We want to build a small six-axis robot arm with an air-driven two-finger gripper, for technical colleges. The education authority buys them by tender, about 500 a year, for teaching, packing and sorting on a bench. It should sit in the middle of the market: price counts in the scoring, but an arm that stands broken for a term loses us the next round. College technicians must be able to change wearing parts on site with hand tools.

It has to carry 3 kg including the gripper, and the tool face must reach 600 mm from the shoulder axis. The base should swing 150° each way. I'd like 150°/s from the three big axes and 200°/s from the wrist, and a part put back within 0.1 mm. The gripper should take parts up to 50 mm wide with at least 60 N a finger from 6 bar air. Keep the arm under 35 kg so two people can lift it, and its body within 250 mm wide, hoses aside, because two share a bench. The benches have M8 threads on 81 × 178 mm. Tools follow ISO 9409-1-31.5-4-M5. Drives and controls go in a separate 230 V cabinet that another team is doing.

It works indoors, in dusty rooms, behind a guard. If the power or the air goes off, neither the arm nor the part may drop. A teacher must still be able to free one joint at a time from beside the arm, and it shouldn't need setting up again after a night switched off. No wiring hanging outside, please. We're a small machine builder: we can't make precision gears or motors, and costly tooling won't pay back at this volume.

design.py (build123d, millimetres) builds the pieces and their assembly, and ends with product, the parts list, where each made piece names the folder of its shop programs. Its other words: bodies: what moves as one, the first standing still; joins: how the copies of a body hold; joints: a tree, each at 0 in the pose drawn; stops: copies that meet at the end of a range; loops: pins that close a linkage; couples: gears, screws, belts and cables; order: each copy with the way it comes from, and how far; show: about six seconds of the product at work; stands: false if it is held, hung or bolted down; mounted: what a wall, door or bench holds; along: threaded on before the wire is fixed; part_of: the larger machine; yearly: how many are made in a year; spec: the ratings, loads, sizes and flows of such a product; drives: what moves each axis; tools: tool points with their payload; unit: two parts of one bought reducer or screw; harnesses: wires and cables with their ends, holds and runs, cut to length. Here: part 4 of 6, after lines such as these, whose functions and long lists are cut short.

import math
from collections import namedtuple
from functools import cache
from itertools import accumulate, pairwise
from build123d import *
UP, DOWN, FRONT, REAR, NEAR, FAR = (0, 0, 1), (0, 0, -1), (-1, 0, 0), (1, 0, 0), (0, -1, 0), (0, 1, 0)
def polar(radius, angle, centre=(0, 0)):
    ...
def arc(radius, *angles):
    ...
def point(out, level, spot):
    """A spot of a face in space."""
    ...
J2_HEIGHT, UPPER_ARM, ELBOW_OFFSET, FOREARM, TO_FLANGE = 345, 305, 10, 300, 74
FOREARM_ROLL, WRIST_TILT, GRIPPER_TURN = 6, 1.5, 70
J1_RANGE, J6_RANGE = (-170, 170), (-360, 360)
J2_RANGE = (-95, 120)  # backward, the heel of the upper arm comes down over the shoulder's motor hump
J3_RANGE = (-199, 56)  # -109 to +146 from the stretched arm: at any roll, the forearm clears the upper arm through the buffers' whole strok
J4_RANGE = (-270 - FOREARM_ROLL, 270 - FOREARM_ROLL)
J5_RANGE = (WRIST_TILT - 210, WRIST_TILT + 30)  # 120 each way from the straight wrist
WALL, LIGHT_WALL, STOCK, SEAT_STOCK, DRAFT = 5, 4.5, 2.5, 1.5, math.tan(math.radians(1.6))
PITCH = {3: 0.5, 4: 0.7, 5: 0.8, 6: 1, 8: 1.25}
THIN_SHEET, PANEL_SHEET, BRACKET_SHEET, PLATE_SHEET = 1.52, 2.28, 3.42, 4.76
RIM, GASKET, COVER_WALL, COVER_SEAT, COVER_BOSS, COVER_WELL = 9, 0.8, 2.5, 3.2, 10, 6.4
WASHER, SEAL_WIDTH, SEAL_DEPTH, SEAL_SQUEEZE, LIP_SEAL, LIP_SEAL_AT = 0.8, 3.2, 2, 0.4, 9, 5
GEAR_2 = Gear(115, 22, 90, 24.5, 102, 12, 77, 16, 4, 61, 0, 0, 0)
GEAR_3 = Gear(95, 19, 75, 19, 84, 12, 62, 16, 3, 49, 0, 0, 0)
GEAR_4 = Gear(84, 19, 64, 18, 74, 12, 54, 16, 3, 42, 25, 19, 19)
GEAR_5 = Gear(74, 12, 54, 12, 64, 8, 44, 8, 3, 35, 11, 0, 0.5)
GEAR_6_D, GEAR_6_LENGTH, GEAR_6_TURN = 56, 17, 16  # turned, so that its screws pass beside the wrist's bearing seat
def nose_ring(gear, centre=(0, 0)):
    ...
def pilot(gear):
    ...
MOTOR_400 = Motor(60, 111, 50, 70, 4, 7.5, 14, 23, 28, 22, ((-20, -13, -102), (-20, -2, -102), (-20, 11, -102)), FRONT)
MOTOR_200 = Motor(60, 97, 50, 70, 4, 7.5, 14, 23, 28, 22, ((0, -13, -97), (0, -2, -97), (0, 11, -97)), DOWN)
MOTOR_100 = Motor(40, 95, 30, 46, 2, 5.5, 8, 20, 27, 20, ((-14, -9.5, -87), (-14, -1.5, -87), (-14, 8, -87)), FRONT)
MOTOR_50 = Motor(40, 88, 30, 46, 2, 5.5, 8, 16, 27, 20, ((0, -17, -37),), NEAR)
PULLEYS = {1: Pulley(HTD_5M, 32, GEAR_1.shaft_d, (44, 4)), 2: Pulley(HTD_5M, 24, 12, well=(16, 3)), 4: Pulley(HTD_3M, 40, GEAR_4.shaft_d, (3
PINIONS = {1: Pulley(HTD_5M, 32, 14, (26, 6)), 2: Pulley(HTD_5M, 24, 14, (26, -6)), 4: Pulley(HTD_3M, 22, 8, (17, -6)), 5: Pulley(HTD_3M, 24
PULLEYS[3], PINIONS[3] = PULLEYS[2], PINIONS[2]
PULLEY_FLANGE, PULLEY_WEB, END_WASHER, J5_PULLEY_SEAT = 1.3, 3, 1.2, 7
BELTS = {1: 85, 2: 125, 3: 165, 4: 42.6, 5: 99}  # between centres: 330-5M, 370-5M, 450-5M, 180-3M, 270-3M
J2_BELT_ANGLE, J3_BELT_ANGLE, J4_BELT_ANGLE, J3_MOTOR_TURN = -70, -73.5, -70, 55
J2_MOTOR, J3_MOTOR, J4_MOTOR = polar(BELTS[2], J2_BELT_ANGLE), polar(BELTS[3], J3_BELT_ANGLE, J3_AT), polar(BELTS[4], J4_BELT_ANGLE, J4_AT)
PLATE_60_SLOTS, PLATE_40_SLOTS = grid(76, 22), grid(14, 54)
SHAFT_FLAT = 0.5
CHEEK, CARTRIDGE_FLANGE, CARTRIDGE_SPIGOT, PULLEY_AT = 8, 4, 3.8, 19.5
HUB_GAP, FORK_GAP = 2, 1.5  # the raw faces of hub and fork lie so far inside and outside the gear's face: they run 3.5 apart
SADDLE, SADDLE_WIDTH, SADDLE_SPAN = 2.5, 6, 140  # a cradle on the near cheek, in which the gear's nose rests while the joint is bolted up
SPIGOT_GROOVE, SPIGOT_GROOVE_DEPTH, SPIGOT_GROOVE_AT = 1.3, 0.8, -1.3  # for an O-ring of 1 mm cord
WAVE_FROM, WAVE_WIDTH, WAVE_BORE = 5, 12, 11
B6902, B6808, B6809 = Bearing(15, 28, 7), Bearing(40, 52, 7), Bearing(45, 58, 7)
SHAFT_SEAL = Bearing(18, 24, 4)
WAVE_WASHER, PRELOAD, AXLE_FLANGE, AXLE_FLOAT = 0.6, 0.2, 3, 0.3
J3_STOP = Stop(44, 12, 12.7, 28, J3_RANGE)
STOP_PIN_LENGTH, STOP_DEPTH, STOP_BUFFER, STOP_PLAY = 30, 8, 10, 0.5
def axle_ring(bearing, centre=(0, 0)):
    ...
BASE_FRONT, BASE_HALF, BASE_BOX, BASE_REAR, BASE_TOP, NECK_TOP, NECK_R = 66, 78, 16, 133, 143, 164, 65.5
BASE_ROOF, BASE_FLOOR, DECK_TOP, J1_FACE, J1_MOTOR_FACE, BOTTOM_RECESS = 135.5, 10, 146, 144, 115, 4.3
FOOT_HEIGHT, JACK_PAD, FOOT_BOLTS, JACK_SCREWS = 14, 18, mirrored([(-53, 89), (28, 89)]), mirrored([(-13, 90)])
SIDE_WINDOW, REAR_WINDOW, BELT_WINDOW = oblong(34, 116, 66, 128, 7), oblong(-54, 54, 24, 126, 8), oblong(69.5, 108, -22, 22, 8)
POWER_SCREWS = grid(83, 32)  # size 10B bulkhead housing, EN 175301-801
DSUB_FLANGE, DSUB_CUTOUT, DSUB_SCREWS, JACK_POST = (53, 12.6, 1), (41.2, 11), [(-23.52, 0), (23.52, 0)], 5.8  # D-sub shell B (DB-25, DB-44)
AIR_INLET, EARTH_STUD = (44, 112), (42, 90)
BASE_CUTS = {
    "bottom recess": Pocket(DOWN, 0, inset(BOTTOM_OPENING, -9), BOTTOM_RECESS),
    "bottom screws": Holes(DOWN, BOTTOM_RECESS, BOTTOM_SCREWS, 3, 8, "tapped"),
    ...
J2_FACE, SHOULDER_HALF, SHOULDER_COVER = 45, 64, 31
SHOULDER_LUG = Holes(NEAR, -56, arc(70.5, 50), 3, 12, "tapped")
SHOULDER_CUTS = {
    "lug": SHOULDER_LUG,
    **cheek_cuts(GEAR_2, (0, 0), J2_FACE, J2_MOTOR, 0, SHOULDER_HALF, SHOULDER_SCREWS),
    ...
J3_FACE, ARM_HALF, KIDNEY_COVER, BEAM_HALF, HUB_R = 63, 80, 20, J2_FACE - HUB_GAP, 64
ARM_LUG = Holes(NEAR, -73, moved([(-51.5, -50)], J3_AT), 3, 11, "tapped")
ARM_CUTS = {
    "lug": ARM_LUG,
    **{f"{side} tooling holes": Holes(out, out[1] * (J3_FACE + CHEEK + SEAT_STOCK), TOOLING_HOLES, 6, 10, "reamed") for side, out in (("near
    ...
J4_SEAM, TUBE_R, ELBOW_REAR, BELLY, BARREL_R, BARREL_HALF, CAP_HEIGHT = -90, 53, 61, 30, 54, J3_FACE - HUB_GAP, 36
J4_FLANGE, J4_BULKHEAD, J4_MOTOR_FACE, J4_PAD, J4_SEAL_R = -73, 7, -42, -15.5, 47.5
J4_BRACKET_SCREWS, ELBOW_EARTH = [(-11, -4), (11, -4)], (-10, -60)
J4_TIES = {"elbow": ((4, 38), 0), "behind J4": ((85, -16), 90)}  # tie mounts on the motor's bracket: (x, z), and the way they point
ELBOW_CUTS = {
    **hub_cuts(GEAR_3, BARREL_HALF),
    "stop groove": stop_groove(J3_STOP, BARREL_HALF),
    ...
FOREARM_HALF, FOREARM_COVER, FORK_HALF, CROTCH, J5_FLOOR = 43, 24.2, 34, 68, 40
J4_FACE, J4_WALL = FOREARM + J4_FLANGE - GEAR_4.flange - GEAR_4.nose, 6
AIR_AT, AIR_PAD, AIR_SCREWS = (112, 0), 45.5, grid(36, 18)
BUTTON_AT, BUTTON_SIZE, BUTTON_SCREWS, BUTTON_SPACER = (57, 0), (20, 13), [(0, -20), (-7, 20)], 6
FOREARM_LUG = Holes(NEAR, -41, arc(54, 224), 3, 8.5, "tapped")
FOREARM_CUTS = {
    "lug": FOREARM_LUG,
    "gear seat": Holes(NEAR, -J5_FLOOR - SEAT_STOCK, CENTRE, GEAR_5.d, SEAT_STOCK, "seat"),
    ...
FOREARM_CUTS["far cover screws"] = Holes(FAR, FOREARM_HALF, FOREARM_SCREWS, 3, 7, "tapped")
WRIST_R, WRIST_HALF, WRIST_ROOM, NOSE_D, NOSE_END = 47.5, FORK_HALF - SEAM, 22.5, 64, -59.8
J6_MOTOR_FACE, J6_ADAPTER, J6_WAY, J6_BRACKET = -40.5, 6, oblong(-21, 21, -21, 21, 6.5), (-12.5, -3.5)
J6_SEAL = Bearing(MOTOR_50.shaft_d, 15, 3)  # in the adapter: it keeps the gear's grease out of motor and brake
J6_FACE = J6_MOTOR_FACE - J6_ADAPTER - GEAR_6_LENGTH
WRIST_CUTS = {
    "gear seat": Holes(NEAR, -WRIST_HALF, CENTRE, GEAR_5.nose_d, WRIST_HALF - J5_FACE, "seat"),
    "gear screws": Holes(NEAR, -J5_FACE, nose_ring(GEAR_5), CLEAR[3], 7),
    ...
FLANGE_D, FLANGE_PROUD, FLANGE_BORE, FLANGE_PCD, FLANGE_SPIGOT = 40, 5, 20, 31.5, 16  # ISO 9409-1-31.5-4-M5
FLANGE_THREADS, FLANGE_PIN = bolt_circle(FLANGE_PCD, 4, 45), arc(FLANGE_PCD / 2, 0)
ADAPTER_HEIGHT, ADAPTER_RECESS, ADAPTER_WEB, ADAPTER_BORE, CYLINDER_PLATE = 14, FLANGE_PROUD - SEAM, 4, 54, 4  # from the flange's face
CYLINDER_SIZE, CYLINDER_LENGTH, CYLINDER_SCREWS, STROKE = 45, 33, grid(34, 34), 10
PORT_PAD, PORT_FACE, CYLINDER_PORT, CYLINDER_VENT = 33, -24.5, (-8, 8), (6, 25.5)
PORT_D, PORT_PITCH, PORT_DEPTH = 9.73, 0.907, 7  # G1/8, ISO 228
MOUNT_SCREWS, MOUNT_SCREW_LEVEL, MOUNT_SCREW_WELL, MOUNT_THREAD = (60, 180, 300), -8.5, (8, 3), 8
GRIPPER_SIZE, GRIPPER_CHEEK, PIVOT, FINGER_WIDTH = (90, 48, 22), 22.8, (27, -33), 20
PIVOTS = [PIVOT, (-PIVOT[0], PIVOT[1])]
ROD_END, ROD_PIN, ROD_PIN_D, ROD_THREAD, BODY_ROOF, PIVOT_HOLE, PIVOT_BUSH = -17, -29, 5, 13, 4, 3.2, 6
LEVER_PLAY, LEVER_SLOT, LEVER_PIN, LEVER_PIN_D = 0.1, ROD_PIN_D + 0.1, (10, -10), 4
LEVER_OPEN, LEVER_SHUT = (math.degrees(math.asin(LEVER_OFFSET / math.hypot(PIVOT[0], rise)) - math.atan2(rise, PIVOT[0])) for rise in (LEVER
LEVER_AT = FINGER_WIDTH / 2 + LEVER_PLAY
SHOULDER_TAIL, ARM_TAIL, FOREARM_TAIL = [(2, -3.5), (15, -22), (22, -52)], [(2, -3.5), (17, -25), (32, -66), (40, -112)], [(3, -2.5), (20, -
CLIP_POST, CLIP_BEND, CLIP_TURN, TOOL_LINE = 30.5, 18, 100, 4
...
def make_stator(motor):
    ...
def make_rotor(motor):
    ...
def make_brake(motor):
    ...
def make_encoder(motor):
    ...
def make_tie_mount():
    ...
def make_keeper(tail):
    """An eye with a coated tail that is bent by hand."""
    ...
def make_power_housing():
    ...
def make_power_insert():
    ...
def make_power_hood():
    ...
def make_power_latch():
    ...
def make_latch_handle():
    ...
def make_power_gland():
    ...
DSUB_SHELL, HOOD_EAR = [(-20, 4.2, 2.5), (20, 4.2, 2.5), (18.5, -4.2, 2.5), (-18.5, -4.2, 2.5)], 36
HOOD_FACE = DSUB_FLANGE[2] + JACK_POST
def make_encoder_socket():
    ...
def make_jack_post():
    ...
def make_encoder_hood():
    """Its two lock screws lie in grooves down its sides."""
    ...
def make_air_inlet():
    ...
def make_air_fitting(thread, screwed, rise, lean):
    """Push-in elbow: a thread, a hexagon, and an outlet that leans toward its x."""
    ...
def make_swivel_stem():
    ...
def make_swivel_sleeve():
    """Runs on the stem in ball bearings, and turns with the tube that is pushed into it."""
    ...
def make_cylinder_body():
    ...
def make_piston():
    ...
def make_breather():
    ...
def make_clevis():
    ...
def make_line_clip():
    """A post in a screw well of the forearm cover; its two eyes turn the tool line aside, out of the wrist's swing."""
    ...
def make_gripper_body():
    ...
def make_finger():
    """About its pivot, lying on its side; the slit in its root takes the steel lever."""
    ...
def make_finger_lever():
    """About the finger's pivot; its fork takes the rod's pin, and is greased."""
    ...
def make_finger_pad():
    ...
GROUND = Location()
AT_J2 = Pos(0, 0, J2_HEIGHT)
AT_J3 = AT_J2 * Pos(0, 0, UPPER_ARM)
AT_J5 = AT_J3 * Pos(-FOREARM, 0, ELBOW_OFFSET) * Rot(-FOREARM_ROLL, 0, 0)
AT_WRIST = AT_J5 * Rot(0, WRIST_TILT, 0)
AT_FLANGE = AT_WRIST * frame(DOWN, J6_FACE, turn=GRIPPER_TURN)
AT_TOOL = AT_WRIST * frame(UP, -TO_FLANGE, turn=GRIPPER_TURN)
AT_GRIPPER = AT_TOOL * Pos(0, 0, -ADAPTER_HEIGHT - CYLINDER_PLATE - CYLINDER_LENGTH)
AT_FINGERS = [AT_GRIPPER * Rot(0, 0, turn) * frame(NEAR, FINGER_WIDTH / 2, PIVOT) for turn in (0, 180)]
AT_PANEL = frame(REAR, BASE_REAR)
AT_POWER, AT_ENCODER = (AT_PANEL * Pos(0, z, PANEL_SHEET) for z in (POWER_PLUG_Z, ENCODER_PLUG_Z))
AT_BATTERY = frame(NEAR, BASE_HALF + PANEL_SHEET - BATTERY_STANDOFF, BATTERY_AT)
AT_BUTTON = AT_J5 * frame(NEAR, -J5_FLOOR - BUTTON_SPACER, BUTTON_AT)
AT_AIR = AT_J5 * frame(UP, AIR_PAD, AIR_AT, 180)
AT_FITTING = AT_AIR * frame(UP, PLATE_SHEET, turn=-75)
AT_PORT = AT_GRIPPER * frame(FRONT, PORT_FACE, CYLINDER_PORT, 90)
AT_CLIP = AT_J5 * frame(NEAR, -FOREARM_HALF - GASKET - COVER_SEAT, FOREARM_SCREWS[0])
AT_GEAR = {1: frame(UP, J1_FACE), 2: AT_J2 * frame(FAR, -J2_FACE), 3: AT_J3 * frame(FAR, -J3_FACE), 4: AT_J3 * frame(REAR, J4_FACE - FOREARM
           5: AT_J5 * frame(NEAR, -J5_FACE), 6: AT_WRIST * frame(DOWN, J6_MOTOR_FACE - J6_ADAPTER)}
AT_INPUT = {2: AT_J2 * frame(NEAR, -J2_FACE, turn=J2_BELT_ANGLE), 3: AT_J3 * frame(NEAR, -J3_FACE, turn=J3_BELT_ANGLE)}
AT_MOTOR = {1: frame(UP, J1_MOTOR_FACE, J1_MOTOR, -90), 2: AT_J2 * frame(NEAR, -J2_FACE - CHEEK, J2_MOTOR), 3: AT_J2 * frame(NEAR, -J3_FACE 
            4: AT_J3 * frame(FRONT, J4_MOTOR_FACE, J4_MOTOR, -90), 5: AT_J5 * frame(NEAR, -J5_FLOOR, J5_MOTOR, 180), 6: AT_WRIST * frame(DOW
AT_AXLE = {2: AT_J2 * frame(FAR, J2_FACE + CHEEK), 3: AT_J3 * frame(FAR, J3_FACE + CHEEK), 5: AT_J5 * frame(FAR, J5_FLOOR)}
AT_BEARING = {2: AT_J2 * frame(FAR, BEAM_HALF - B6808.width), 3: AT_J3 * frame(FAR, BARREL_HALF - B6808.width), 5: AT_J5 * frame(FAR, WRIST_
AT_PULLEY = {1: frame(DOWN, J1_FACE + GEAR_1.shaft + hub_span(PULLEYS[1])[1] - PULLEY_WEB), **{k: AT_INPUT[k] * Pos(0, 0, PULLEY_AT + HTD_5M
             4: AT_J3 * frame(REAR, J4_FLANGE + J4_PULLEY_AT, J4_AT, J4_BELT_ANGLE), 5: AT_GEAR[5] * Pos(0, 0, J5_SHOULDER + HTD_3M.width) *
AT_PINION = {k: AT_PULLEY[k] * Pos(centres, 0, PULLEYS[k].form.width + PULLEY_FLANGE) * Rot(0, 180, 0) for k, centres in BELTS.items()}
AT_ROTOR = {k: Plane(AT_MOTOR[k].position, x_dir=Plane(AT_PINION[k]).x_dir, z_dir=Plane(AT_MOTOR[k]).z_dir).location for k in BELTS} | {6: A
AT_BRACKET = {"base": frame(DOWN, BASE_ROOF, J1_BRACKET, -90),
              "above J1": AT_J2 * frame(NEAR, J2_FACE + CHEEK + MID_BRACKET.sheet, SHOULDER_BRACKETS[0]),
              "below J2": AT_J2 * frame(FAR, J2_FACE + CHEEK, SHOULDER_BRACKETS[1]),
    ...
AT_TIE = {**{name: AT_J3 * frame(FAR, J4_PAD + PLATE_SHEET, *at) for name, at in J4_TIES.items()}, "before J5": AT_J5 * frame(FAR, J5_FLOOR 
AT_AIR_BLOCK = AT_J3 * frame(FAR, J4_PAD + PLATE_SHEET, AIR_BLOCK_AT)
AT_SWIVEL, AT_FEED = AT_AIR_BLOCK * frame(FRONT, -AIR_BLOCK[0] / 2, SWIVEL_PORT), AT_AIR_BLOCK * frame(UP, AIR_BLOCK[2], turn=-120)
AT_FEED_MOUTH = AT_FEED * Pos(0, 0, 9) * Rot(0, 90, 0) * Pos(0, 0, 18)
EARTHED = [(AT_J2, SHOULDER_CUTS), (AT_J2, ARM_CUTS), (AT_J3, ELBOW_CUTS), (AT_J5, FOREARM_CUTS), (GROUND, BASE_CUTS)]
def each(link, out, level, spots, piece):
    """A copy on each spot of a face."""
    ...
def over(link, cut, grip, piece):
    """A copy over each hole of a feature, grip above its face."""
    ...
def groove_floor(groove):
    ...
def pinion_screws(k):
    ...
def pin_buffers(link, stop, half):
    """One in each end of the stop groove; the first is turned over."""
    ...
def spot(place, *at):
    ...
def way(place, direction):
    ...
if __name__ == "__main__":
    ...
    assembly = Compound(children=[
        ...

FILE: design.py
        AT_INPUT[2] * make_turned(INPUT_SHAFT),  # Input shaft-1
        AT_GEAR[2] * Rot(0, 0, -J2_BELT_ANGLE) * make_wave_generator(GEAR_2),  # J2 wave generator-1
        AT_INPUT[2] * frame(DOWN, -WAVE_FROM - WAVE_WIDTH) * make_ring(5.3, 15, END_WASHER),  # End washer-1
        AT_INPUT[2] * frame(DOWN, -WAVE_FROM - WAVE_WIDTH - END_WASHER) * make_screw(5, 10),  # Cap screw M5x10-1
        *over(AT_J2, SHOULDER_CUTS["gear screws"], CARTRIDGE_FLANGE, make_screw(4, 20)),  # Cap screw M4x20

        AT_BEARING[2] * Pos(0, 0, -WAVE_WASHER) * make_ring(B6808.d - 5, B6808.d - 0.3, WAVE_WASHER + PRELOAD),  # Wave washer 52-1
        AT_AXLE[2] * make_turned(ARM_AXLE),  # Stub axle-1
        AT_BEARING[2] * make_inner_ring(B6808),  # Bearing 6808 inner ring-1
        AT_BEARING[2] * make_outer_ring(B6808),  # Bearing 6808 outer ring-1
        *each(AT_AXLE[2], UP, AXLE_FLANGE, axle_ring(B6808), make_screw(3, 10)),  # Cap screw M3x10
        AT_MOTOR[2] * make_motor_plate(MOTOR_400),  # Motor plate 60-2
        AT_MOTOR[2] * make_stator(MOTOR_400),  # 400 W motor stator-2
        AT_ROTOR[2] * make_rotor(MOTOR_400),  # 400 W motor rotor-2
        AT_MOTOR[2] * make_brake(MOTOR_400),  # 400 W motor brake-2
        AT_MOTOR[2] * make_encoder(MOTOR_400),  # 400 W motor encoder-2
        *each(AT_MOTOR[2], DOWN, -MOTOR_400.flange, motor_screws(MOTOR_400), make_screw(4, 12)),  # Cap screw M4x12
        *each(AT_MOTOR[2], UP, PLATE_SHEET, PLATE_60_SLOTS, make_ring(4.3, 9, WASHER)),  # Washer M4
        *each(AT_MOTOR[2], UP, PLATE_SHEET + WASHER, PLATE_60_SLOTS, make_screw(4, 12)),  # Cap screw M4x12
        AT_INPUT[2] * Pos(0, 0, SHAFT_BEARING) * make_turned(shaft_spacer()),  # Shaft spacer-1
        AT_INPUT[2] * make_key(),  # Key-1
        AT_PULLEY[2] * make_pulley(PULLEYS[2]),  # Pulley 5M24 bore 12-1
        AT_INPUT[2] * Pos(0, 0, PULLEY_SEAT) * make_ring(5.3, 15, END_WASHER),  # End washer-2
        AT_INPUT[2] * Pos(0, 0, PULLEY_SEAT + END_WASHER) * make_screw(5, 10, "button"),  # Pulley screw M5x10-1
        AT_PULLEY[2] * make_belt(2),  # J2 belt-1
        AT_PINION[2] * make_pulley(PINIONS[2]),  # Pulley 5M24 bore 14-1
        *pinion_screws(2),  # Set screw M4x4
        AT_BRACKET["above J1"] * make_cable_bracket(MID_BRACKET),  # Mid cable bracket-1
        AT_BRACKET["above J1"] * frame(DOWN, 0) * make_screw(3, 8),  # Cap screw M3x8-2
        AT_BRACKET["below J2"] * make_cable_bracket(SHORT_BRACKET),  # Short cable bracket-1
        AT_BRACKET["below J2"] * Pos(0, 0, SHORT_BRACKET.sheet) * make_screw(3, 8),  # Cap screw M3x8-3
        # Elbow with the J4 drive, and J3
        AT_J3 * make_elbow(),  # Elbow-1
        *pin_buffers(AT_J3, J3_STOP, BARREL_HALF),  # J3 buffer
        AT_GEAR[4] * Pos(0, 0, GEAR_4.nose + GEAR_4.flange - 0.57) * make_o_ring(o_ring_bore(GEAR_4)),  # O-ring 62-1
        AT_GEAR[4] * Rot(0, 0, -FOREARM_ROLL) * make_circular_spline(GEAR_4),  # J4 circular spline-1
        AT_GEAR[4] * make_flexspline(GEAR_4),  # J4 flexspline-1
        AT_GEAR[4] * Rot(0, 0, J4_BELT_ANGLE) * make_wave_generator(GEAR_4),  # J4 wave generator-1
        AT_PULLEY[4] * make_pulley(PULLEYS[4]),  # Pulley 3M40 bore 25-1
        *[AT_PULLEY[4] * place * make_screw(3, 6, "button") for place in hub_screws(PULLEYS[4])],  # Pulley screw M3x6
        *over(AT_J3, ELBOW_CUTS["J4 screws"], GEAR_4.flange, make_screw(3, 25)),  # Cap screw M3x25
        AT_J3 * groove_floor(ELBOW_CUTS["seal groove"]) * make_face_seal(ELBOW_CUTS["seal groove"]),  # J4 face seal-1
        AT_PULLEY[4] * make_belt(4),  # J4 belt-1
        AT_J3 * frame(REAR, J4_MOTOR_FACE, J4_MOTOR) * make_j4_bracket(),  # J4 motor bracket-1
        *[AT_TIE[name] * make_tie_mount() for name in J4_TIES],  # Tie mount
        *[AT_TIE[name] * Pos(0, 0, 2.5) * make_screw(3, 6, "button") for name in J4_TIES],  # Button screw M3x6
        AT_AIR_BLOCK * make_air_block(),  # Air block-1
        *over(AT_AIR_BLOCK, AIR_BLOCK_CUTS["screws"], 0, make_screw(3, 25)),  # Air block screw
        AT_FEED * make_air_fitting(5, FITTING_THREAD, 9, 90),  # Air block elbow-1
        AT_SWIVEL * make_swivel_stem(),  # Air swivel stem-1
        AT_SWIVEL * make_swivel_sleeve(),  # Air swivel sleeve-1
        AT_MOTOR[4] * make_stator(MOTOR_100),  # 100 W motor stator-1
        AT_ROTOR[4] * make_rotor(MOTOR_100),  # 100 W motor rotor-1
        AT_MOTOR[4] * make_brake(MOTOR_100),  # 100 W motor brake-1
        AT_MOTOR[4] * make_encoder(MOTOR_100),  # 100 W motor encoder-1
        *each(AT_MOTOR[4], DOWN, -MOTOR_100.flange, motor_screws(MOTOR_100), make_screw(4, 10)),  # Cap screw M4x10
        AT_PINION[4] * make_pulley(PINIONS[4]),  # Pulley 3M22 bore 8-1
        *pinion_screws(4),  # Set screw M3x3
        *each(AT_J3, FAR, J4_PAD + PLATE_SHEET, J4_BRACKET_SCREWS, make_ring(4.3, 9, WASHER)),  # Washer M4
        *each(AT_J3, FAR, J4_PAD + PLATE_SHEET + WASHER, J4_BRACKET_SCREWS, make_screw(4, 12)),  # Cap screw M4x12
        AT_GEAR[3] * Pos(0, 0, GEAR_3.nose + GEAR_3.flange - 0.57) * make_o_ring(o_ring_bore(GEAR_3)),  # O-ring 72-1
        AT_GEAR[3] * make_circular_spline(GEAR_3),  # J3 circular spline-1
        AT_GEAR[3] * make_flexspline(GEAR_3),  # J3 flexspline-1
        *over(AT_J3, ELBOW_CUTS["flange screws"], GEAR_3.flange, make_screw(3, 25)),  # Cap screw M3x25
        AT_GEAR[3] * Pos(0, 0, LIP_SEAL_AT) * make_lip_seal(GEAR_3.nose_d, GEAR_3.d, LIP_SEAL),  # J3 lip seal-1
        AT_J3 * frame(NEAR, -J3_FACE) * make_cartridge(GEAR_3),  # J3 cartridge-1
        AT_INPUT[3] * Pos(0, 0, SPIGOT_GROOVE_AT - SPIGOT_GROOVE / 2) * make_o_ring(pilot(GEAR_3) - 2, 1),  # O-ring 50x1-1
        AT_INPUT[3] * Pos(0, 0, PULLEY_AT - 1 - SHAFT_SEAL.width) * make_shaft_seal(),  # Shaft seal-2
        AT_INPUT[3] * Pos(0, 0, B6902.width) * make_inner_ring(B6902),  # Bearing 6902 inner ring-3
        AT_INPUT[3] * Pos(0, 0, B6902.width) * make_outer_ring(B6902),  # Bearing 6902 outer ring-3
        AT_INPUT[3] * make_inner_ring(B6902),  # Bearing 6902 inner ring-4
        AT_INPUT[3] * make_outer_ring(B6902),  # Bearing 6902 outer ring-4
        AT_INPUT[3] * make_circlip(),  # Circlip-2
        AT_INPUT[3] * make_turned(INPUT_SHAFT),  # Input shaft-2
        AT_GEAR[3] * Rot(0, 0, -J3_BELT_ANGLE) * make_wave_generator(GEAR_3),  # J3 wave generator-1
        AT_INPUT[3] * frame(DOWN, -WAVE_FROM - WAVE_WIDTH) * make_ring(5.3, 15, END_WASHER),  # End washer-3
        AT_INPUT[3] * frame(DOWN, -WAVE_FROM - WAVE_WIDTH - END_WASHER) * make_screw(5, 10),  # Cap screw M5x10-2
        *over(AT_J2, ARM_CUTS["gear screws"], CARTRIDGE_FLANGE, make_screw(3, 20)),  # Cap screw M3x20
        AT_BEARING[3] * Pos(0, 0, -WAVE_WASHER) * make_ring(B6808.d - 5, B6808.d - 0.3, WAVE_WASHER + PRELOAD),  # Wave washer 52-2
        AT_AXLE[3] * make_turned(ARM_AXLE),  # Stub axle-2
        AT_BEARING[3] * make_inner_ring(B6808),  # Bearing 6808 inner ring-2
        AT_BEARING[3] * make_outer_ring(B6808),  # Bearing 6808 outer ring-2
        *each(AT_AXLE[3], UP, AXLE_FLANGE, axle_ring(B6808), make_screw(3, 10)),  # Cap screw M3x10
        AT_J3 * frame(FAR, J3_FACE - HUB_GAP - STOP_DEPTH + STOP_PLAY, (0, J3_STOP.radius)) * make_dowel(J3_STOP.pin, STOP_PIN_LENGTH),  # J3 stop pin-1
        AT_MOTOR[3] * make_motor_plate(MOTOR_400),  # Motor plate 60-3
        AT_MOTOR[3] * make_stator(MOTOR_200),  # 200 W motor stator-1
        AT_ROTOR[3] * make_rotor(MOTOR_200),  # 200 W motor rotor-1
        AT_MOTOR[3] * make_brake(MOTOR_200),  # 200 W motor brake-1
        AT_MOTOR[3] * make_encoder(MOTOR_200),  # 200 W motor encoder-1
        *each(AT_MOTOR[3], DOWN, -MOTOR_200.flange, motor_screws(MOTOR_200), make_screw(4, 12)),  # Cap screw M4x12
        *each(AT_MOTOR[3], UP, PLATE_SHEET, PLATE_60_SLOTS, make_ring(4.3, 9, WASHER)),  # Washer M4
        *each(AT_MOTOR[3], UP, PLATE_SHEET + WASHER, PLATE_60_SLOTS, make_screw(4, 12)),  # Cap screw M4x12
        AT_INPUT[3] * Pos(0, 0, SHAFT_BEARING) * make_turned(shaft_spacer()),  # Shaft spacer-2
        AT_INPUT[3] * make_key(),  # Key-2
        AT_PULLEY[3] * make_pulley(PULLEYS[3]),  # Pulley 5M24 bore 12-2
        AT_INPUT[3] * Pos(0, 0, PULLEY_SEAT) * make_ring(5.3, 15, END_WASHER),  # End washer-4
        AT_INPUT[3] * Pos(0, 0, PULLEY_SEAT + END_WASHER) * make_screw(5, 10, "button"),  # Pulley screw M5x10-2
        AT_PULLEY[3] * make_belt(3),  # J3 belt-1
        AT_PINION[3] * make_pulley(PINIONS[3]),  # Pulley 5M24 bore 14-2
        *pinion_screws(3),  # Set screw M4x4
        AT_BRACKET["above J2"] * make_cable_bracket(MID_BRACKET),  # Mid cable bracket-2
        AT_BRACKET["above J2"] * frame(DOWN, 0) * make_screw(3, 8),  # Cap screw M3x8-4
        AT_BRACKET["below J3"] * make_cable_bracket(SHORT_BRACKET),  # Short cable bracket-2
        AT_BRACKET["below J3"] * Pos(0, 0, SHORT_BRACKET.sheet) * make_screw(3, 8),  # Cap screw M3x8-5
        *[plug for cuts in (SHOULDER_CUTS, ARM_CUTS) for plug in over(AT_J2, cuts["lock hole"], 0, make_lock_plug())],  # Lock plug
        # Forearm, wrist and J5
        AT_J5 * make_forearm(),  # Forearm-1
        AT_J5 * frame(FRONT, J4_FACE) * make_turned(J4_TUBE),  # J4 cable tube-1
        *each(AT_J5, FRONT, J4_FACE - J4_WALL, nose_ring(GEAR_4), make_screw(3, 12)),  # Cap screw M3x12
        AT_J5 * frame(FRONT, CROTCH) * make_access_plate(),  # Access plate-1
        *over(AT_J5, FOREARM_CUTS["access screws"], THIN_SHEET, make_screw(3, 6, "button")),  # Button screw M3x6
        AT_WRIST * make_wrist(),  # Wrist-1
        AT_WRIST * groove_floor(WRIST_CUTS["seal groove"]) * make_face_seal(WRIST_CUTS["seal groove"]),  # J5 face seal-1
        AT_GEAR[5] * Rot(0, 0, -WRIST_TILT) * make_circular_spline(GEAR_5),  # J5 circular spline-1
        AT_GEAR[5] * make_flexspline(GEAR_5),  # J5 flexspline-1
        AT_GEAR[5] * make_wave_generator(GEAR_5),  # J5 wave generator-1
        *over(AT_J5, FOREARM_CUTS["flange screws"], GEAR_5.flange, make_screw(3, 18)),  # Cap screw M3x18
        *each(AT_WRIST, FAR, -WRIST_ROOM - SEAT_STOCK, nose_ring(GEAR_5), make_screw(3, 12)),  # Cap screw M3x12
        AT_BEARING[5] * Pos(0, 0, -WAVE_WASHER) * make_ring(B6809.d - 5, B6809.d - 0.3, WAVE_WASHER + PRELOAD),  # Wave washer 58-1
        AT_AXLE[5] * make_turned(WRIST_AXLE),  # Wrist stub axle-1
        AT_BEARING[5] * make_inner_ring(B6809),  # Bearing 6809 inner ring-1
        AT_BEARING[5] * make_outer_ring(B6809),  # Bearing 6809 outer ring-1
        *each(AT_AXLE[5], UP, AXLE_FLANGE, axle_ring(B6809), make_screw(3, 8)),  # Cap screw M3x8
        AT_MOTOR[5] * make_motor_plate(MOTOR_100),  # Motor plate 40-1
        AT_MOTOR[5] * make_stator(MOTOR_100),  # 100 W motor stator-2
        AT_ROTOR[5] * make_rotor(MOTOR_100),  # 100 W motor rotor-2
        AT_MOTOR[5] * make_brake(MOTOR_100),  # 100 W motor brake-2
        AT_MOTOR[5] * make_encoder(MOTOR_100),  # 100 W motor encoder-2
        *each(AT_MOTOR[5], DOWN, -MOTOR_100.flange, motor_screws(MOTOR_100), make_screw(4, 10)),  # Cap screw M4x10
        *each(AT_MOTOR[5], UP, PLATE_SHEET, PLATE_40_SLOTS, make_ring(4.3, 9, WASHER)),  # Washer M4
        *each(AT_MOTOR[5], UP, PLATE_SHEET + WASHER, PLATE_40_SLOTS, make_screw(4, 12)),  # Cap screw M4x12
        *each(AT_BUTTON, DOWN, 0, BUTTON_SCREWS, make_ring(3.2, 6, BUTTON_SPACER)),  # Board spacer
        AT_BUTTON * make_board(BUTTON_BOARD, BUTTON_SCREWS),  # Button board-1
        *each(AT_BUTTON, UP, BOARD, BUTTON_SCREWS, make_screw(3, 12)),  # Cap screw M3x12
        AT_PULLEY[5] * make_pulley(PULLEYS[5]),  # Pulley 3M24 bore 8-1
        AT_PULLEY[5] * frame(DOWN, PULLEYS[5].well[1]) * make_ring(3.2, 12, 1),  # End washer M3-1
        AT_PULLEY[5] * frame(DOWN, PULLEYS[5].well[1] - 1) * make_screw(3, 6, "button"),  # Pulley screw M3x6-4
        AT_PULLEY[5] * make_belt(5),  # J5 belt-1
        AT_PINION[5] * make_pulley(PINIONS[5]),  # Pulley 3M24 with hub-1
        *pinion_screws(5),  # Set screw M3x3
        AT_BRACKET["forearm"] * make_cable_bracket(MID_BRACKET),  # Mid cable bracket-3
        AT_BRACKET["forearm"] * frame(DOWN, 0) * make_screw(3, 8),  # Cap screw M3x8-12
        AT_TIE["before J5"] * make_tie_mount(),  # Tie mount-3
        AT_TIE["before J5"] * Pos(0, 0, 2.5) * make_screw(3, 6, "button"),  # Button screw M3x6-7
        # J6 and the tool flange
        AT_MOTOR[6] * make_turned(MOTOR_ADAPTER),  # J6 motor adapter-1
        AT_MOTOR[6] * frame(DOWN, J6_ADAPTER) * make_shaft_seal(J6_SEAL),  # J6 shaft seal-1
        AT_MOTOR[6] * make_stator(MOTOR_50),  # 50 W motor stator-1
        AT_ROTOR[6] * make_rotor(MOTOR_50),  # 50 W motor rotor-1
        AT_MOTOR[6] * make_brake(MOTOR_50),  # 50 W motor brake-1
        AT_MOTOR[6] * make_encoder(MOTOR_50),  # 50 W motor encoder-1
        *each(AT_MOTOR[6], DOWN, -MOTOR_50.flange, motor_screws(MOTOR_50), make_screw(4, 10)),  # Cap screw M4x10
        AT_GEAR[6] * make_cup_generator(),  # J6 wave generator-1
        AT_GEAR[6] * radial(0, 9 - SHAFT_FLAT, 7.8) * make_screw(3, 5, "set"),  # Set screw M3x5-1
        AT_GEAR[6] * Pos(0, 0, 0.57) * make_o_ring(38),  # O-ring 38-1
        AT_GEAR[6] * make_cup_housing(),  # J6 circular spline-1
        AT_FLANGE * Pos(0, 0, -GEAR_6_LENGTH) * make_cup_output(),  # J6 flexspline-1
        AT_FLANGE * make_turned(TOOL_FLANGE),  # Tool flange-1
        *over(AT_FLANGE, TOOL_FLANGE.cuts["wells"], -FLANGE_WELL, make_screw(3, 10)),  # Cap screw M3x10
        AT_WRIST * frame(DOWN, J6_FACE) * make_turned(NOSE_RING),  # Nose ring-1
        AT_WRIST * frame(DOWN, J6_FACE - 1) * make_o_ring(FLANGE_D),  # O-ring 40-1
        *over(AT_WRIST * frame(DOWN, J6_FACE), NOSE_RING.cuts["wells"], -NOSE_WELL, make_screw(3, 35)),  # Cap screw M3x35
        AT_BRACKET["wrist"] * make_cable_bracket(SHORT_BRACKET),  # Short cable bracket-3
        AT_BRACKET["wrist"] * Pos(0, 0, SHORT_BRACKET.sheet) * make_screw(3, 6),  # Cap screw M3x6-1
        # Earth screws of the links, and screws that close the user threads
        *[screw for link, cuts in EARTHED for screw in over(link, cuts["earth screw"], WASHER, make_screw(4, 6, "button"))],  # Earth screw
        *[screw for link, cuts in EARTHED[2:4] for screw in over(link, cuts["user thread"], 0, make_screw(4, 4, "set"))],  # Blanking screw
        # Rear panel and sockets
        frame(REAR, BASE_REAR - GASKET) * make_window_gasket(REAR_WINDOW),  # Rear gasket-1
        AT_PANEL * make_rear_panel(),  # Rear panel-1
        *each(AT_PANEL, DOWN, 0, PANEL_CUTS["power housing"].spots, make_clinch_nut(4, 5.4, 7.9, 2)),  # Clinch nut M4
        AT_PANEL * frame(DOWN, PANEL_SHEET, EARTH_STUD) * make_dowel(4, 10),  # Earth stud-1
        AT_PANEL * frame(DOWN, -WASHER, EARTH_STUD) * make_nut(4, 7, 5),  # Lock nut M4-1
        *over(GROUND, BASE_CUTS["panel screws"], PANEL_SHEET, make_screw(3, 8)),  # Cap screw M3x8
        AT_POWER * make_power_housing(),  # Power socket housing-1
        *each(AT_POWER, UP, 4, POWER_SCREWS, make_screw(4, 10)),  # Cap screw M4x10
        AT_POWER * make_power_insert(),  # Power socket insert-1
        AT_ENCODER * make_encoder_socket(),  # Encoder socket-1
        *each(AT_ENCODER, UP, DSUB_FLANGE[2], DSUB_SCREWS, make_jack_post()),  # Jack post
        *[AT_ENCODER * frame(DOWN, -PANEL_SHEET, spot, 30) * make_nut(3, 5.5, 2.4) for spot in DSUB_SCREWS],  # Nut M3
        AT_PANEL * Pos(*AIR_INLET) * make_air_inlet(),  # Air inlet-1
        AT_PANEL * Pos(*AIR_INLET, -3) * make_nut(10, 14, 3),  # Air inlet nut-1
        AT_AIR * make_air_plate(),  # Air plate-1
        AT_FITTING * make_air_fitting(8, 9, 8, 45),  # Air outlet-1
        AT_AIR * frame(DOWN, 0) * make_nut(8, 13, 4),  # Thin nut M8-1
        *each(AT_AIR, UP, PLATE_SHEET, AIR_SCREWS, make_screw(3, 10, "button")),  # Button screw M3x10
        # Plates and covers
        frame(NEAR, BASE_HALF) * make_window_gasket(SIDE_WINDOW),  # Side gasket-1
        frame(NEAR, GASKET - BASE_HALF) * make_window_gasket(SIDE_WINDOW),  # Side gasket-2
        frame(NEAR, BASE_HALF + PANEL_SHEET) * make_battery_plate(),  # Battery plate-1
        *each(AT_BATTERY, UP, -BATTERY_STANDOFF, BATTERY_SCREWS, make_ring(3, 4.2, BATTERY_STANDOFF)),  # Standoff
        AT_BATTERY * make_board(BATTERY_BOARD, BATTERY_SCREWS, CELLS_AT),  # Battery board-1
        *each(AT_BATTERY, UP, BOARD, BATTERY_SCREWS, make_screw(3, 6, "button")),  # Button screw M3x6
        *over(GROUND, BASE_CUTS["far screws"], PANEL_SHEET, make_screw(3, 8, "button")),  # Button screw M3x8
        frame(NEAR, -BASE_HALF) * make_side_plate(),  # Side plate-1
        *over(GROUND, BASE_CUTS["near screws"], PANEL_SHEET, make_screw(3, 8, "button")),  # Button screw M3x8
        frame(UP, BASE_TOP) * make_top_gasket(),  # Top gasket-1
        frame(UP, BASE_TOP + GASKET) * make_top_plate(),  # Top plate-1
        *over(GROUND, BASE_CUTS["top screws"], PANEL_SHEET + GASKET, make_screw(3, 8, "button")),  # Button screw M3x8
        frame(DOWN, BOTTOM_RECESS) * make_bottom_gasket(),  # Bottom gasket-1
        frame(DOWN, BOTTOM_RECESS - GASKET) * make_bottom_plate(),  # Bottom plate-1
        *over(GROUND, BASE_CUTS["bottom screws"], THIN_SHEET + GASKET, make_screw(3, 8, "button")),  # Button screw M3x8
        AT_J2 * frame(NEAR, -SHOULDER_HALF) * make_gasket(SHOULDER_SHELL),  # Shoulder gasket-1
        AT_J2 * frame(NEAR, -SHOULDER_HALF - GASKET) * make_cover(SHOULDER_SHELL),  # Shoulder belt cover-1
        *over(AT_J2, SHOULDER_CUTS["near cover screws"], GASKET + COVER_SEAT, make_screw(3, 10)),  # Cover screw M3x10
        AT_J2 * frame(NEAR, SHOULDER_HALF + GASKET) * make_gasket(SHOULDER_SHELL),  # Shoulder gasket-2
        AT_J2 * frame(FAR, SHOULDER_HALF + GASKET) * make_cover(SHOULDER_SHELL, far=True),  # Shoulder cable cover-1
        *over(AT_J2, SHOULDER_CUTS["far cover screws"], GASKET + COVER_SEAT, make_screw(3, 10)),  # Cover screw M3x10
        AT_J3 * frame(NEAR, -ARM_HALF) * make_gasket(KIDNEY_SHELL),  # Kidney gasket-1
        AT_J3 * frame(NEAR, -ARM_HALF - GASKET) * make_cover(KIDNEY_SHELL),  # Kidney belt cover-1
        *over(AT_J2, ARM_CUTS["near cover screws"], GASKET + COVER_SEAT, make_screw(3, 10)),  # Cover screw M3x10
        AT_J3 * frame(NEAR, ARM_HALF + GASKET) * make_gasket(KIDNEY_SHELL),  # Kidney gasket-2
        AT_J3 * frame(FAR, ARM_HALF + GASKET) * make_cover(KIDNEY_SHELL, far=True),  # Kidney cable cover-1
        *over(AT_J2, ARM_CUTS["far cover screws"], GASKET + COVER_SEAT, make_screw(3, 10)),  # Cover screw M3x10
        AT_J5 * frame(NEAR, -FOREARM_HALF) * make_gasket(FOREARM_SHELL),  # Forearm gasket-1
        AT_J5 * frame(NEAR, -FOREARM_HALF - GASKET) * make_cover(FOREARM_SHELL, button=True),  # Forearm belt cover-1
        AT_J5 * frame(NEAR, -FOREARM_HALF - GASKET) * make_button_key(),  # Brake release key-1
        *over(AT_J5, FOREARM_CUTS["near cover screws"], GASKET + COVER_SEAT, make_screw(3, 10))[1:],  # Cover screw M3x10
        AT_J5 * frame(NEAR, FOREARM_HALF + GASKET) * make_gasket(FOREARM_SHELL),  # Forearm gasket-2
        AT_J5 * frame(FAR, FOREARM_HALF + GASKET) * make_cover(FOREARM_SHELL, far=True),  # Forearm cable cover-1
        *over(AT_J5, FOREARM_CUTS["far cover screws"], GASKET + COVER_SEAT, make_screw(3, 10)),  # Cover screw M3x10
        AT_J3 * frame(REAR, ELBOW_REAR) * make_gasket(CAP_SHELL),  # Cap gasket-1
        AT_J3 * frame(REAR, ELBOW_REAR + GASKET) * make_cover(CAP_SHELL),  # Elbow cap-1
        *over(AT_J3, ELBOW_CUTS["cap screws"], GASKET + COVER_SEAT, make_screw(3, 10)),  # Cover screw M3x10

        # Plugs and foot
        AT_POWER * make_power_hood(),  # Power plug hood-1
        AT_POWER * make_power_gland(),  # Power plug gland-1
        AT_POWER * make_power_latch(),  # Power plug latch-1
        AT_POWER * make_latch_handle(),  # Latch handle-1
        AT_ENCODER * make_encoder_hood(),  # Encoder plug-1
        *each(AT_ENCODER, UP, HOOD_FACE + HOOD_EAR, DSUB_SCREWS, make_screw(3, HOOD_EAR + 4)),  # Plug lock screw
        *each(GROUND, UP, FOOT_HEIGHT + 4, JACK_SCREWS, make_screw(6, 16, "set")),  # Set screw M6x16
        *over(GROUND, BASE_CUTS["bolt seats"], -3, make_table_bolt()),  # Table bolt
        # Gripper
        AT_TOOL * make_tool_adapter(),  # Tool adapter-1
        AT_TOOL * Pos(*FLANGE_PIN[0], -ADAPTER_HEIGHT) * make_dowel(5, 20),  # Tool dowel-1
        *over(AT_TOOL, TOOL_ADAPTER.cuts["screws"], 0, make_screw(5, 10)),  # Cap screw M5x10
        AT_TOOL * Pos(0, 0, -ADAPTER_HEIGHT) * make_cylinder_mount(),  # Cylinder mount-1
        AT_GRIPPER * make_cylinder_body(),  # Cylinder body-1
        AT_GRIPPER * make_piston(),  # Piston-1
        AT_GRIPPER * make_gripper_body(),  # Gripper body-1
        *each(AT_GRIPPER, DOWN, -BODY_ROOF, CYLINDER_SCREWS, make_ring(4.3, 9, WASHER)),  # Washer M4
        *each(AT_GRIPPER, DOWN, -BODY_ROOF - WASHER, CYLINDER_SCREWS, make_screw(4, 45)),  # Cap screw M4x45
        AT_GRIPPER * make_clevis(),  # Rod clevis-1
        AT_GRIPPER * frame(NEAR, FINGER_WIDTH / 2, (0, ROD_PIN)) * make_dowel(ROD_PIN_D, FINGER_WIDTH),  # Rod pin-1
        AT_FINGERS[0] * make_finger(),  # Finger-1
        AT_FINGERS[0] * make_finger_pad(),  # Finger pad-1
        AT_FINGERS[1] * make_finger(),  # Finger-2
        AT_FINGERS[1] * make_finger_pad(),  # Finger pad-2
        *[place * Pos(0, 0, LEVER_AT) * make_finger_lever() for place in AT_FINGERS],  # Finger lever
        *[place * make_ring(PIVOT_HOLE, PIVOT_BUSH, FINGER_WIDTH) for place in AT_FINGERS],  # Pivot bush
        *[place * Pos(*LEVER_PIN) * make_dowel(LEVER_PIN_D, FINGER_WIDTH) for place in AT_FINGERS],  # Lever pin
        *each(AT_GRIPPER, NEAR, -GRIPPER_CHEEK, PIVOTS, make_screw(3, 50)),  # Cap screw M3x50
        *each(AT_GRIPPER, FAR, GRIPPER_CHEEK, PIVOTS, make_nut(3, 5.5, 4)),  # Lock nut M3
        AT_GRIPPER * frame(FRONT, -GRIPPER_SIZE[0] / 2, (0, -GRIPPER_SIZE[2] / 2)) * make_round((3, -4), (4, -4), (4, 0), (3, 0)),  # Insert M3-1
        AT_GRIPPER * frame(FRONT, -GRIPPER_SIZE[0] / 2, (0, -GRIPPER_SIZE[2] / 2)) * make_screw(3, 6, "button"),  # Button screw M3x6-12
        AT_GRIPPER * frame(REAR, GRIPPER_SIZE[0] / 2, (0, -GRIPPER_SIZE[2] / 2)) * make_round((3, -4), (4, -4), (4, 0), (3, 0)),  # Insert M3-2
        AT_GRIPPER * frame(REAR, GRIPPER_SIZE[0] / 2, (0, -GRIPPER_SIZE[2] / 2)) * make_screw(3, 6, "button"),  # Button screw M3x6-13
        AT_PORT * make_air_fitting(PORT_D, 5, 7, 45),  # Cylinder elbow-1
        AT_GRIPPER * frame(FRONT, PORT_FACE, CYLINDER_VENT) * make_breather(),  # Breather-1
        *[AT_TOOL * radial(angle, NOSE_D / 2 - MOUNT_SCREW_WELL[1], MOUNT_SCREW_LEVEL) * make_screw(4, 8, "button") for angle in MOUNT_SCREWS],  # Button screw M4x8
        # Keepers for outside lines
        AT_J2 * frame(NEAR, SHOULDER_LUG.level, SHOULDER_LUG.spots[0]) * make_keeper(SHOULDER_TAIL),  # Shoulder line keeper-1
        AT_J2 * frame(NEAR, SHOULDER_LUG.level - 3, SHOULDER_LUG.spots[0]) * make_screw(3, 8),  # Cap screw M3x8-20
        AT_J2 * frame(NEAR, ARM_LUG.level, ARM_LUG.spots[0]) * make_keeper(ARM_TAIL),  # Arm line keeper-1
        AT_J2 * frame(NEAR, ARM_LUG.level - 3, ARM_LUG.spots[0]) * make_screw(3, 8),  # Cap screw M3x8-21
        AT_J5 * frame(NEAR, FOREARM_LUG.level, FOREARM_LUG.spots[0]) * make_keeper(FOREARM_TAIL),  # Forearm line keeper-1
        AT_J5 * frame(NEAR, FOREARM_LUG.level - 3, FOREARM_LUG.spots[0]) * make_screw(3, 8),  # Cap screw M3x8-22
        AT_CLIP * make_line_clip(),  # Tool line clip-1
        AT_CLIP * Pos(0, 0, CLIP_POST) * make_screw(3, 40),  # Cap screw M3x40-1
    ])

# ================================================================ product
# The foundry solution treats, quenches and ages the castings to T6 before they are milled.
CAST, BAR, PANEL, STEEL, SHEET, C45, ACETAL = "aluminium A356", "aluminium 6061-T6", "aluminium 5052-H32", "mild steel S235", "steel DC01", "steel C45", "acetal (POM)"
WHITE, BLACK, GREY, ZINC, BRIGHT, PRINT = "#e6e3d8 paint", "#121214 paint", "#8c8c90 paint", "zinc steel", "stainless steel", "#4c4c4e plastic"
TOUGH_STEEL, BUFFER = "alloy steel 42CrMo4", "TPE"  # plate as quenched and tempered; polyester elastomer
J1_GEAR = "strain wave reducer, size 25, 100:1, sealed hollow unit with crossed roller bearing"
J2_GEAR = "strain wave reducer, size 25, 100:1, high-torque series, hat set with crossed roller bearing"
J3_GEAR = "strain wave reducer, size 20, 100:1, hat set with crossed roller bearing"
J4_GEAR = "strain wave reducer, size 17, 50:1, sealed hollow unit with crossed roller bearing"
J5_GEAR = "strain wave reducer, size 14, 80:1, full-length sealed hat unit with crossed roller bearing"
J6_GEAR = "strain wave reducer, size 14, 50:1, flat cup unit with crossed roller bearing"
SERVO_400, SERVO_200, SERVO_100, SERVO_50 = (f"AC servo motor 200 V {watts} W, 3000 rpm rated and 5000 top, with 24 V brake and 17-bit absolute encoder" for watts in (400, 200, 100, 50))
POWER_SET = "heavy-duty connector set 10B, 42 contacts 250 V 10 A, with latch and gland"
ENCODER_SET = "encoder connector set, D-sub shell B, 44 contacts, with screened hood and ribbed outlet"
AIR_UNION = "push-in bulkhead union M10x1 with nut, tube 4"
AIR_SWIVEL = "straight rotary push-in fitting M5, tube 4, with ball bearings"
AIR_CYLINDER = "short-body compact air cylinder, bore 32, stroke 10, single acting, spring extended (15 to 30 N), retracted by 6 bar, ports G1/8"
MOTORS = {1: (MOTOR_400, "400 W motor {}-1"), 2: (MOTOR_400, "400 W motor {}-2"), 3: (MOTOR_200, "200 W motor {}-1"),
          4: (MOTOR_100, "100 W motor {}-1"), 5: (MOTOR_100, "100 W motor {}-2"), 6: (MOTOR_50, "50 W motor {}-1")}
# N m rated and peak, and degrees a second: the lesser of the gear's rating and of motor (1.27, 0.64, 0.32, 0.16 N m; peak 3 times) x ratio x 0.7
# J4 has a 40:22 belt, as the seals of its hollow shaft take 0.27 N m: (0.32 x 40 / 22 - 0.27) x 51 x 0.8; its motor then runs at 3430 rpm.
RATINGS = {1: (67, 157, 180), 2: (87, 204, 180), 3: (40, 82, 180), 4: (12, 34, 222), 5: (7.8, 23, 222), 6: (3.7, 12, 360)}
RATIOS = {1: -100, 2: -100, 3: -100, 4: 51, 5: 81, 6: -50}  # where the circular spline is the output, one more and the same way round
FORE_NEAR, FORE_FAR, FORE_UP = (way(AT_J5, side) for side in (NEAR, FAR, UP))
OUTWARD, INWARD = way(AT_WRIST, DOWN), way(AT_WRIST, UP)
AXES = {1: UP, 2: NEAR, 3: NEAR, 4: FRONT, 5: FORE_NEAR, 6: OUTWARD}
RANGES = {1: J1_RANGE, 2: J2_RANGE, 3: J3_RANGE, 4: J4_RANGE, 5: J5_RANGE, 6: J6_RANGE}
LINKS = ["base", "shoulder", "upper arm", "elbow", "forearm", "wrist", "flange"]
JOINT_AT = {1: spot(GROUND, 0, 0, NECK_TOP), 2: spot(AT_J2), 3: spot(AT_J3), 4: spot(AT_J3, J4_SEAM, 0, ELBOW_OFFSET), 5: spot(AT_J5), 6: spot(AT_FLANGE)}
INTO_SADDLE = [[0, SADDLE / 2, 0], [0, 0, 330]]
THROUGH_AXLE = [[J6_BRACKET[1] * c for c in OUTWARD], [120 * c for c in FORE_FAR]]


def made(folder, material, finish):
    return {"folder": folder, "material": material, "finish": finish}


def bought(name, finish=None, grams=None, **more):
    return {"bought": name, **({"finish": finish} if finish else {}), **({"grams": grams} if grams else {}), **more}


def thread(d, start, end, male=False, pitch=None):
    return {"male": male, "d": d, "pitch": pitch or PITCH[d], "from": start, "to": end}


def gear_threads(gear):
    return [thread(gear.screw, (*s, 0), (*s, 3 * gear.screw)) for s in nose_ring(gear)]


def radial_threads(d, places, length):
    return [thread(d, spot(place), spot(place, 0, 0, -length)) for place in places]


def bought_pulley(pulley, fixing, grams):
    size = set_screw_size(pulley)
    tapped = {"threads": radial_threads(size, set_screws(pulley), size)} if pulley in PINIONS.values() else {}
    return bought(f"timing pulley HTD {pulley.form.pitch}M, {pulley.teeth} teeth, bore {pulley.bore} H7, {fixing}", "aluminium", grams, material="aluminium 7075-T6", **tapped)


def copies(piece, first, last):
    return [f"{piece}-{k}" for k in range(first, last + 1)]


def put(names, source=None, travel=330, **more):
    return {"put": names, **({"from": source, "travel": travel} if source else {}), **more}


def put_radially(piece, first, link, places, travel=330):
    return [put([f"{piece}-{k}"], way(link * place, UP), travel) for k, place in enumerate(places, first)]


def finger_steps(name, k):
    """A finger is pinned to its lever at the bench, then goes up into the body and along its slot onto the rod's pin."""
    place = AT_FINGERS[k - 1]
    steps = [put([f"Finger-{k}"]), put([f"Finger lever-{k}"], way(place, FRONT)), put([f"Pivot bush-{k}", f"Lever pin-{k}"], way(place, UP)), put([f"Finger pad-{k}"], way(place, FRONT))]
    moves = [(10.5, (*polar(1, LEVER_OPEN), 0)), (120, NEAR)]
    return [{"group": name, "steps": steps}, put([f"@{name}"], path=[[length * c for c in way(place, direction)] for length, direction in moves])]


def put_set_screws(k, piece, first):
    return put_radially(piece, first, AT_PINION[k], set_screws(PINIONS[k]))


# The controller stands in a cabinet of its own (230 V single phase), with the six servo drives, the 24 V supply and the stop circuit.
# Rail                  source                          reaches
# U V W, 200 V          one drive an axis               J1, J2 2.6 A (peak 7.8); J3 1.6 A (4.8); J4, J5 1.1 A (3.3); J6 0.7 A (2.1); by the power socket
# 24 V brakes           one output of each drive        J1 to J3 0.35 A, J4 to J6 0.3 A; by the power socket; the springs close the brakes without it
# 5 V and serial data   each drive's encoder input      0.15 A an encoder; by the encoder socket, in screened twisted pairs
# 3.6 V                 two cells on the battery board  30 uA an encoder, to count turns while the controller is off; in screened twisted pairs
# 24 V brake release    ahead of the stop circuit, 1 A  the key on the forearm switches it back to a keyed selector in the cabinet, and so to one chosen brake
# Earth                 the power socket's leading pin  the stud of the rear panel, then a screw of its own on a bare seat of the base and of each link, and the J6 motor: AWG18, under 0.07 ohm
# J1 to J5 also return their frames to their drives. The three screens of an encoder are joined at its plug, and earthed at the drive through a pin of the encoder socket.
# Air, 6 bar            the cell's 3/2 valve            inlet on the rear panel, outlet on the forearm, tool line, gripper cylinder; air shuts the gripper, and a check valve ahead of the valve keeps it shut
# The two-channel stop button of the pendant and the guard switch cut the drives' torque and the brakes' 24 V, in the cabinet.
# The mains breaker is there too, and each drive limits its motor's current and heating (I2t). The arm works behind a guard.
PHASES = {1: (22, 2.6), 2: (22, 2.6), 3: (24, 1.6), 4: (26, 1.1), 5: (26, 1.1), 6: (26, 0.7)}  # AWG, amps
PLUGS = {"motor": "Micro-Fit 2x2", "brake": "JST PA 2", "encoder": "JST GH 7"}  # the phases have a 600 V plug to themselves
WRIST_PLUGS = {"motor": ("Micro-Fit 2x2", (116, 45, -32.5)), "brake": ("JST SM 2", (116, 44.8, -24.5)), "encoder": ("PicoBlade 7", (80, 43.5, -29))}  # in line, under the far cover
# J4: the wires lie loose in their sleeve along the axis and take the roll as twist, 1000 degrees a metre; they are tied in the cap and in the forearm.
# A hose bears half of that, so the air crosses in a swivel, which the stiff nylon tube ahead of it turns.
INTO_CAP, ALONG_J4 = [(32, 11, 38), (47, 28, 25), (58, 32, 4), (68, 28, -19), (79, 14, -31), (84, 2, -23)], [(82, 0, 8), (70, 0, 22), (48, 0, 27), (10, 0, 21), (-50, 0, 12), (-114, 0, 7)]
J5_COIL = [(x, 56, z) for x, z in arc(30, 150, 195, 240, 275)]


def motor_ends(k):
    motor, name = MOTORS[k]
    return {f"{use}{k}": {"on": name.format("encoder"), "by": plug, "at": spot(AT_MOTOR[k], *socket), "out": way(AT_MOTOR[k], motor.socket_out), "row": way(AT_MOTOR[k], FAR)}
            for (use, plug), socket in zip(PLUGS.items(), motor.sockets)}


def wrist_plugs(out, mates=None):
    return {f"{use}6": {"on": "Forearm-1", "by": plug, "at": spot(AT_J5, *at), "out": out, "row": FORE_UP, "keyed": "label J6", **({"mates": f"{mates}.{use}6"} if mates else {})}
            for use, (plug, at) in WRIST_PLUGS.items()}


def earth_end(copy, link, cuts, out, k=0):
    screws = cuts["earth screw"]
    return {"on": f"Earth screw-{copy}", "by": "ring M4", "at": spot(link, *point(screws.out, screws.level, screws.spots[k])), "out": way(link, out), "row": way(link, screws.out)}


def motor_wires(k, sources):
    gauge, amps = PHASES[k]
    cores = [(f"U{k}", "motor", 1, gauge, "red", amps), (f"V{k}", "motor", 2, gauge, "white", amps), (f"W{k}", "motor", 3, gauge, "black", amps),
             ("PE", "motor", 4, 18 if k == 6 else gauge, "green-yellow", 0), (f"BRAKE{k}+", "brake", 1, 26, "yellow", 0.35), (f"BRAKE{k}-", "brake", 2, 26, "blue", 0.35)]
    return [[net, source, f"{use}{k}.{pin}", f"AWG{size} PTFE flex 600 V {colour}", load] for source, (net, use, pin, size, colour, load) in zip(sources, cores)]


def power_pins(k):
    return ["wrist earth.1" if (k, pin) == (6, 4) else f"power.{6 * k - 6 + pin}" for pin in range(1, 7)]


def encoder_pairs(k, supply, battery, data):
    """Each source is an end, the first of its two pins, and the pin that earths the screen, if it is earthed there."""
    uses = [(supply, f"5V_{k}", f"0V_{k}", 0.15), (battery, "BAT", "GND", 0.001), (data, f"SD{k}+", f"SD{k}-", 0.02)]
    return [{"kind": "2x0.08 screened twisted pair robot cable, 600 V jacket", "d": 1.9, "from": end, "to": f"encoder{k}",
             "cores": [[plus, str(pin), str(2 * n + 1), "violet", amps], [minus, str(pin + 1), str(2 * n + 2), "white", amps], *([["SCREEN", str(screen), "7", "grey", 0]] if screen else [])]}
            for n, ((end, pin, screen), plus, minus, amps) in enumerate(uses)]


def on_bracket(copy, key, radius, arm):
    foot, reach, sheet = {"Short": SHORT_BRACKET, "Mid": MID_BRACKET, "Long": LONG_BRACKET}[copy.split()[0]]
    return {"tie": copy, "at": spot(AT_BRACKET[key], foot + sheet + radius, 9 * arm, reach), "along": way(AT_BRACKET[key], FAR)}


def on_mount(copy, key, radius):
    return {"tie": copy, "at": spot(AT_TIE[key], 8.5, 0, 5.5 + radius), "along": way(AT_TIE[key], REAR)}


def breakout(link, at, along):
    return {"at": spot(link, *at), "along": way(link, along)}


def led(link, *points):
    return [spot(link, *p) for p in points]


def sleeved(*via):
    """A run across a joint lies loose in a braided sleeve, which also lies under its ties."""
    return {"via": list(via), "cover": "braid"}


HARNESSES = [
    {"name": "Arm", "after": "@air outlet",
     "ends": {"power": {"on": "Power socket housing-1", "drawn": "Power socket insert-1", "by": "heavy-duty 42", "at": spot(AT_POWER, 0, 0, 12), "out": FRONT, "row": FAR},
              "signal": {"on": "Rear panel-1", "drawn": "Encoder socket-1", "by": "D-sub 44", "at": spot(AT_ENCODER, 0, 0, -4), "out": FRONT, "row": FAR},
              "earth": {"on": "Earth stud-1", "by": "ring M4", "at": spot(AT_PANEL, *EARTH_STUD), "out": (0, -0.6, -0.8), "row": FRONT},
              "battery": {"board": "Battery board-1", "ref": "J1"},
              "key": {"board": "Button board-1", "ref": "J1"},
              "inlet": {"on": "Air inlet-1", "by": "fitting", "at": spot(AT_PANEL, *AIR_INLET, -6), "out": FRONT},
              "air block": {"on": "Air block elbow-1", "by": "fitting", "at": spot(AT_FEED_MOUTH), "out": way(AT_FEED_MOUTH, UP)},
              "shoulder earth": earth_end(1, AT_J2, SHOULDER_CUTS, REAR), "arm earth": earth_end(2, AT_J2, ARM_CUTS, DOWN), "elbow earth": earth_end(3, AT_J3, ELBOW_CUTS, FAR),
              "forearm earth": earth_end(4, AT_J5, FOREARM_CUTS, FRONT), "wrist earth": earth_end(5, AT_J5, FOREARM_CUTS, FRONT, 1), "base earth": earth_end(6, GROUND, BASE_CUTS, FRONT),
              **{name: end for k in BELTS for name, end in motor_ends(k).items()}, **wrist_plugs(REAR)},
     "holds": {"panel": breakout(GROUND, (84, 50, 48), REAR), "to J1": breakout(GROUND, (52, 46, 44), REAR),
               "base": on_bracket("Long cable bracket-1", "base", -LONG_BRACKET.sheet - 6.8, 1), "above J1": on_bracket("Mid cable bracket-1", "above J1", 6.8, 1),
               "to J2": breakout(AT_J2, (2, 42, -90), (0, 0.85, 0.5)),
               "below J2": on_bracket("Short cable bracket-1", "below J2", 6.2, -1), "above J2": on_bracket("Mid cable bracket-2", "above J2", 6.2, -1),
               "to J3": breakout(AT_J2, (31, 50, 157), (0, 0.8, 0.6)),
               "below J3": on_bracket("Short cable bracket-2", "below J3", 5.5, 1), "elbow": on_mount("Tie mount-1", "elbow", 5.5), "behind J4": on_mount("Tie mount-2", "behind J4", 4.5),
               "to J4": breakout(AT_J3, (42, 16, 20), (0.3, 0.5, -0.8)),
               "forearm": on_bracket("Mid cable bracket-3", "forearm", 4, 1), "to J5": breakout(AT_J5, (127, 24, -12), FAR)},
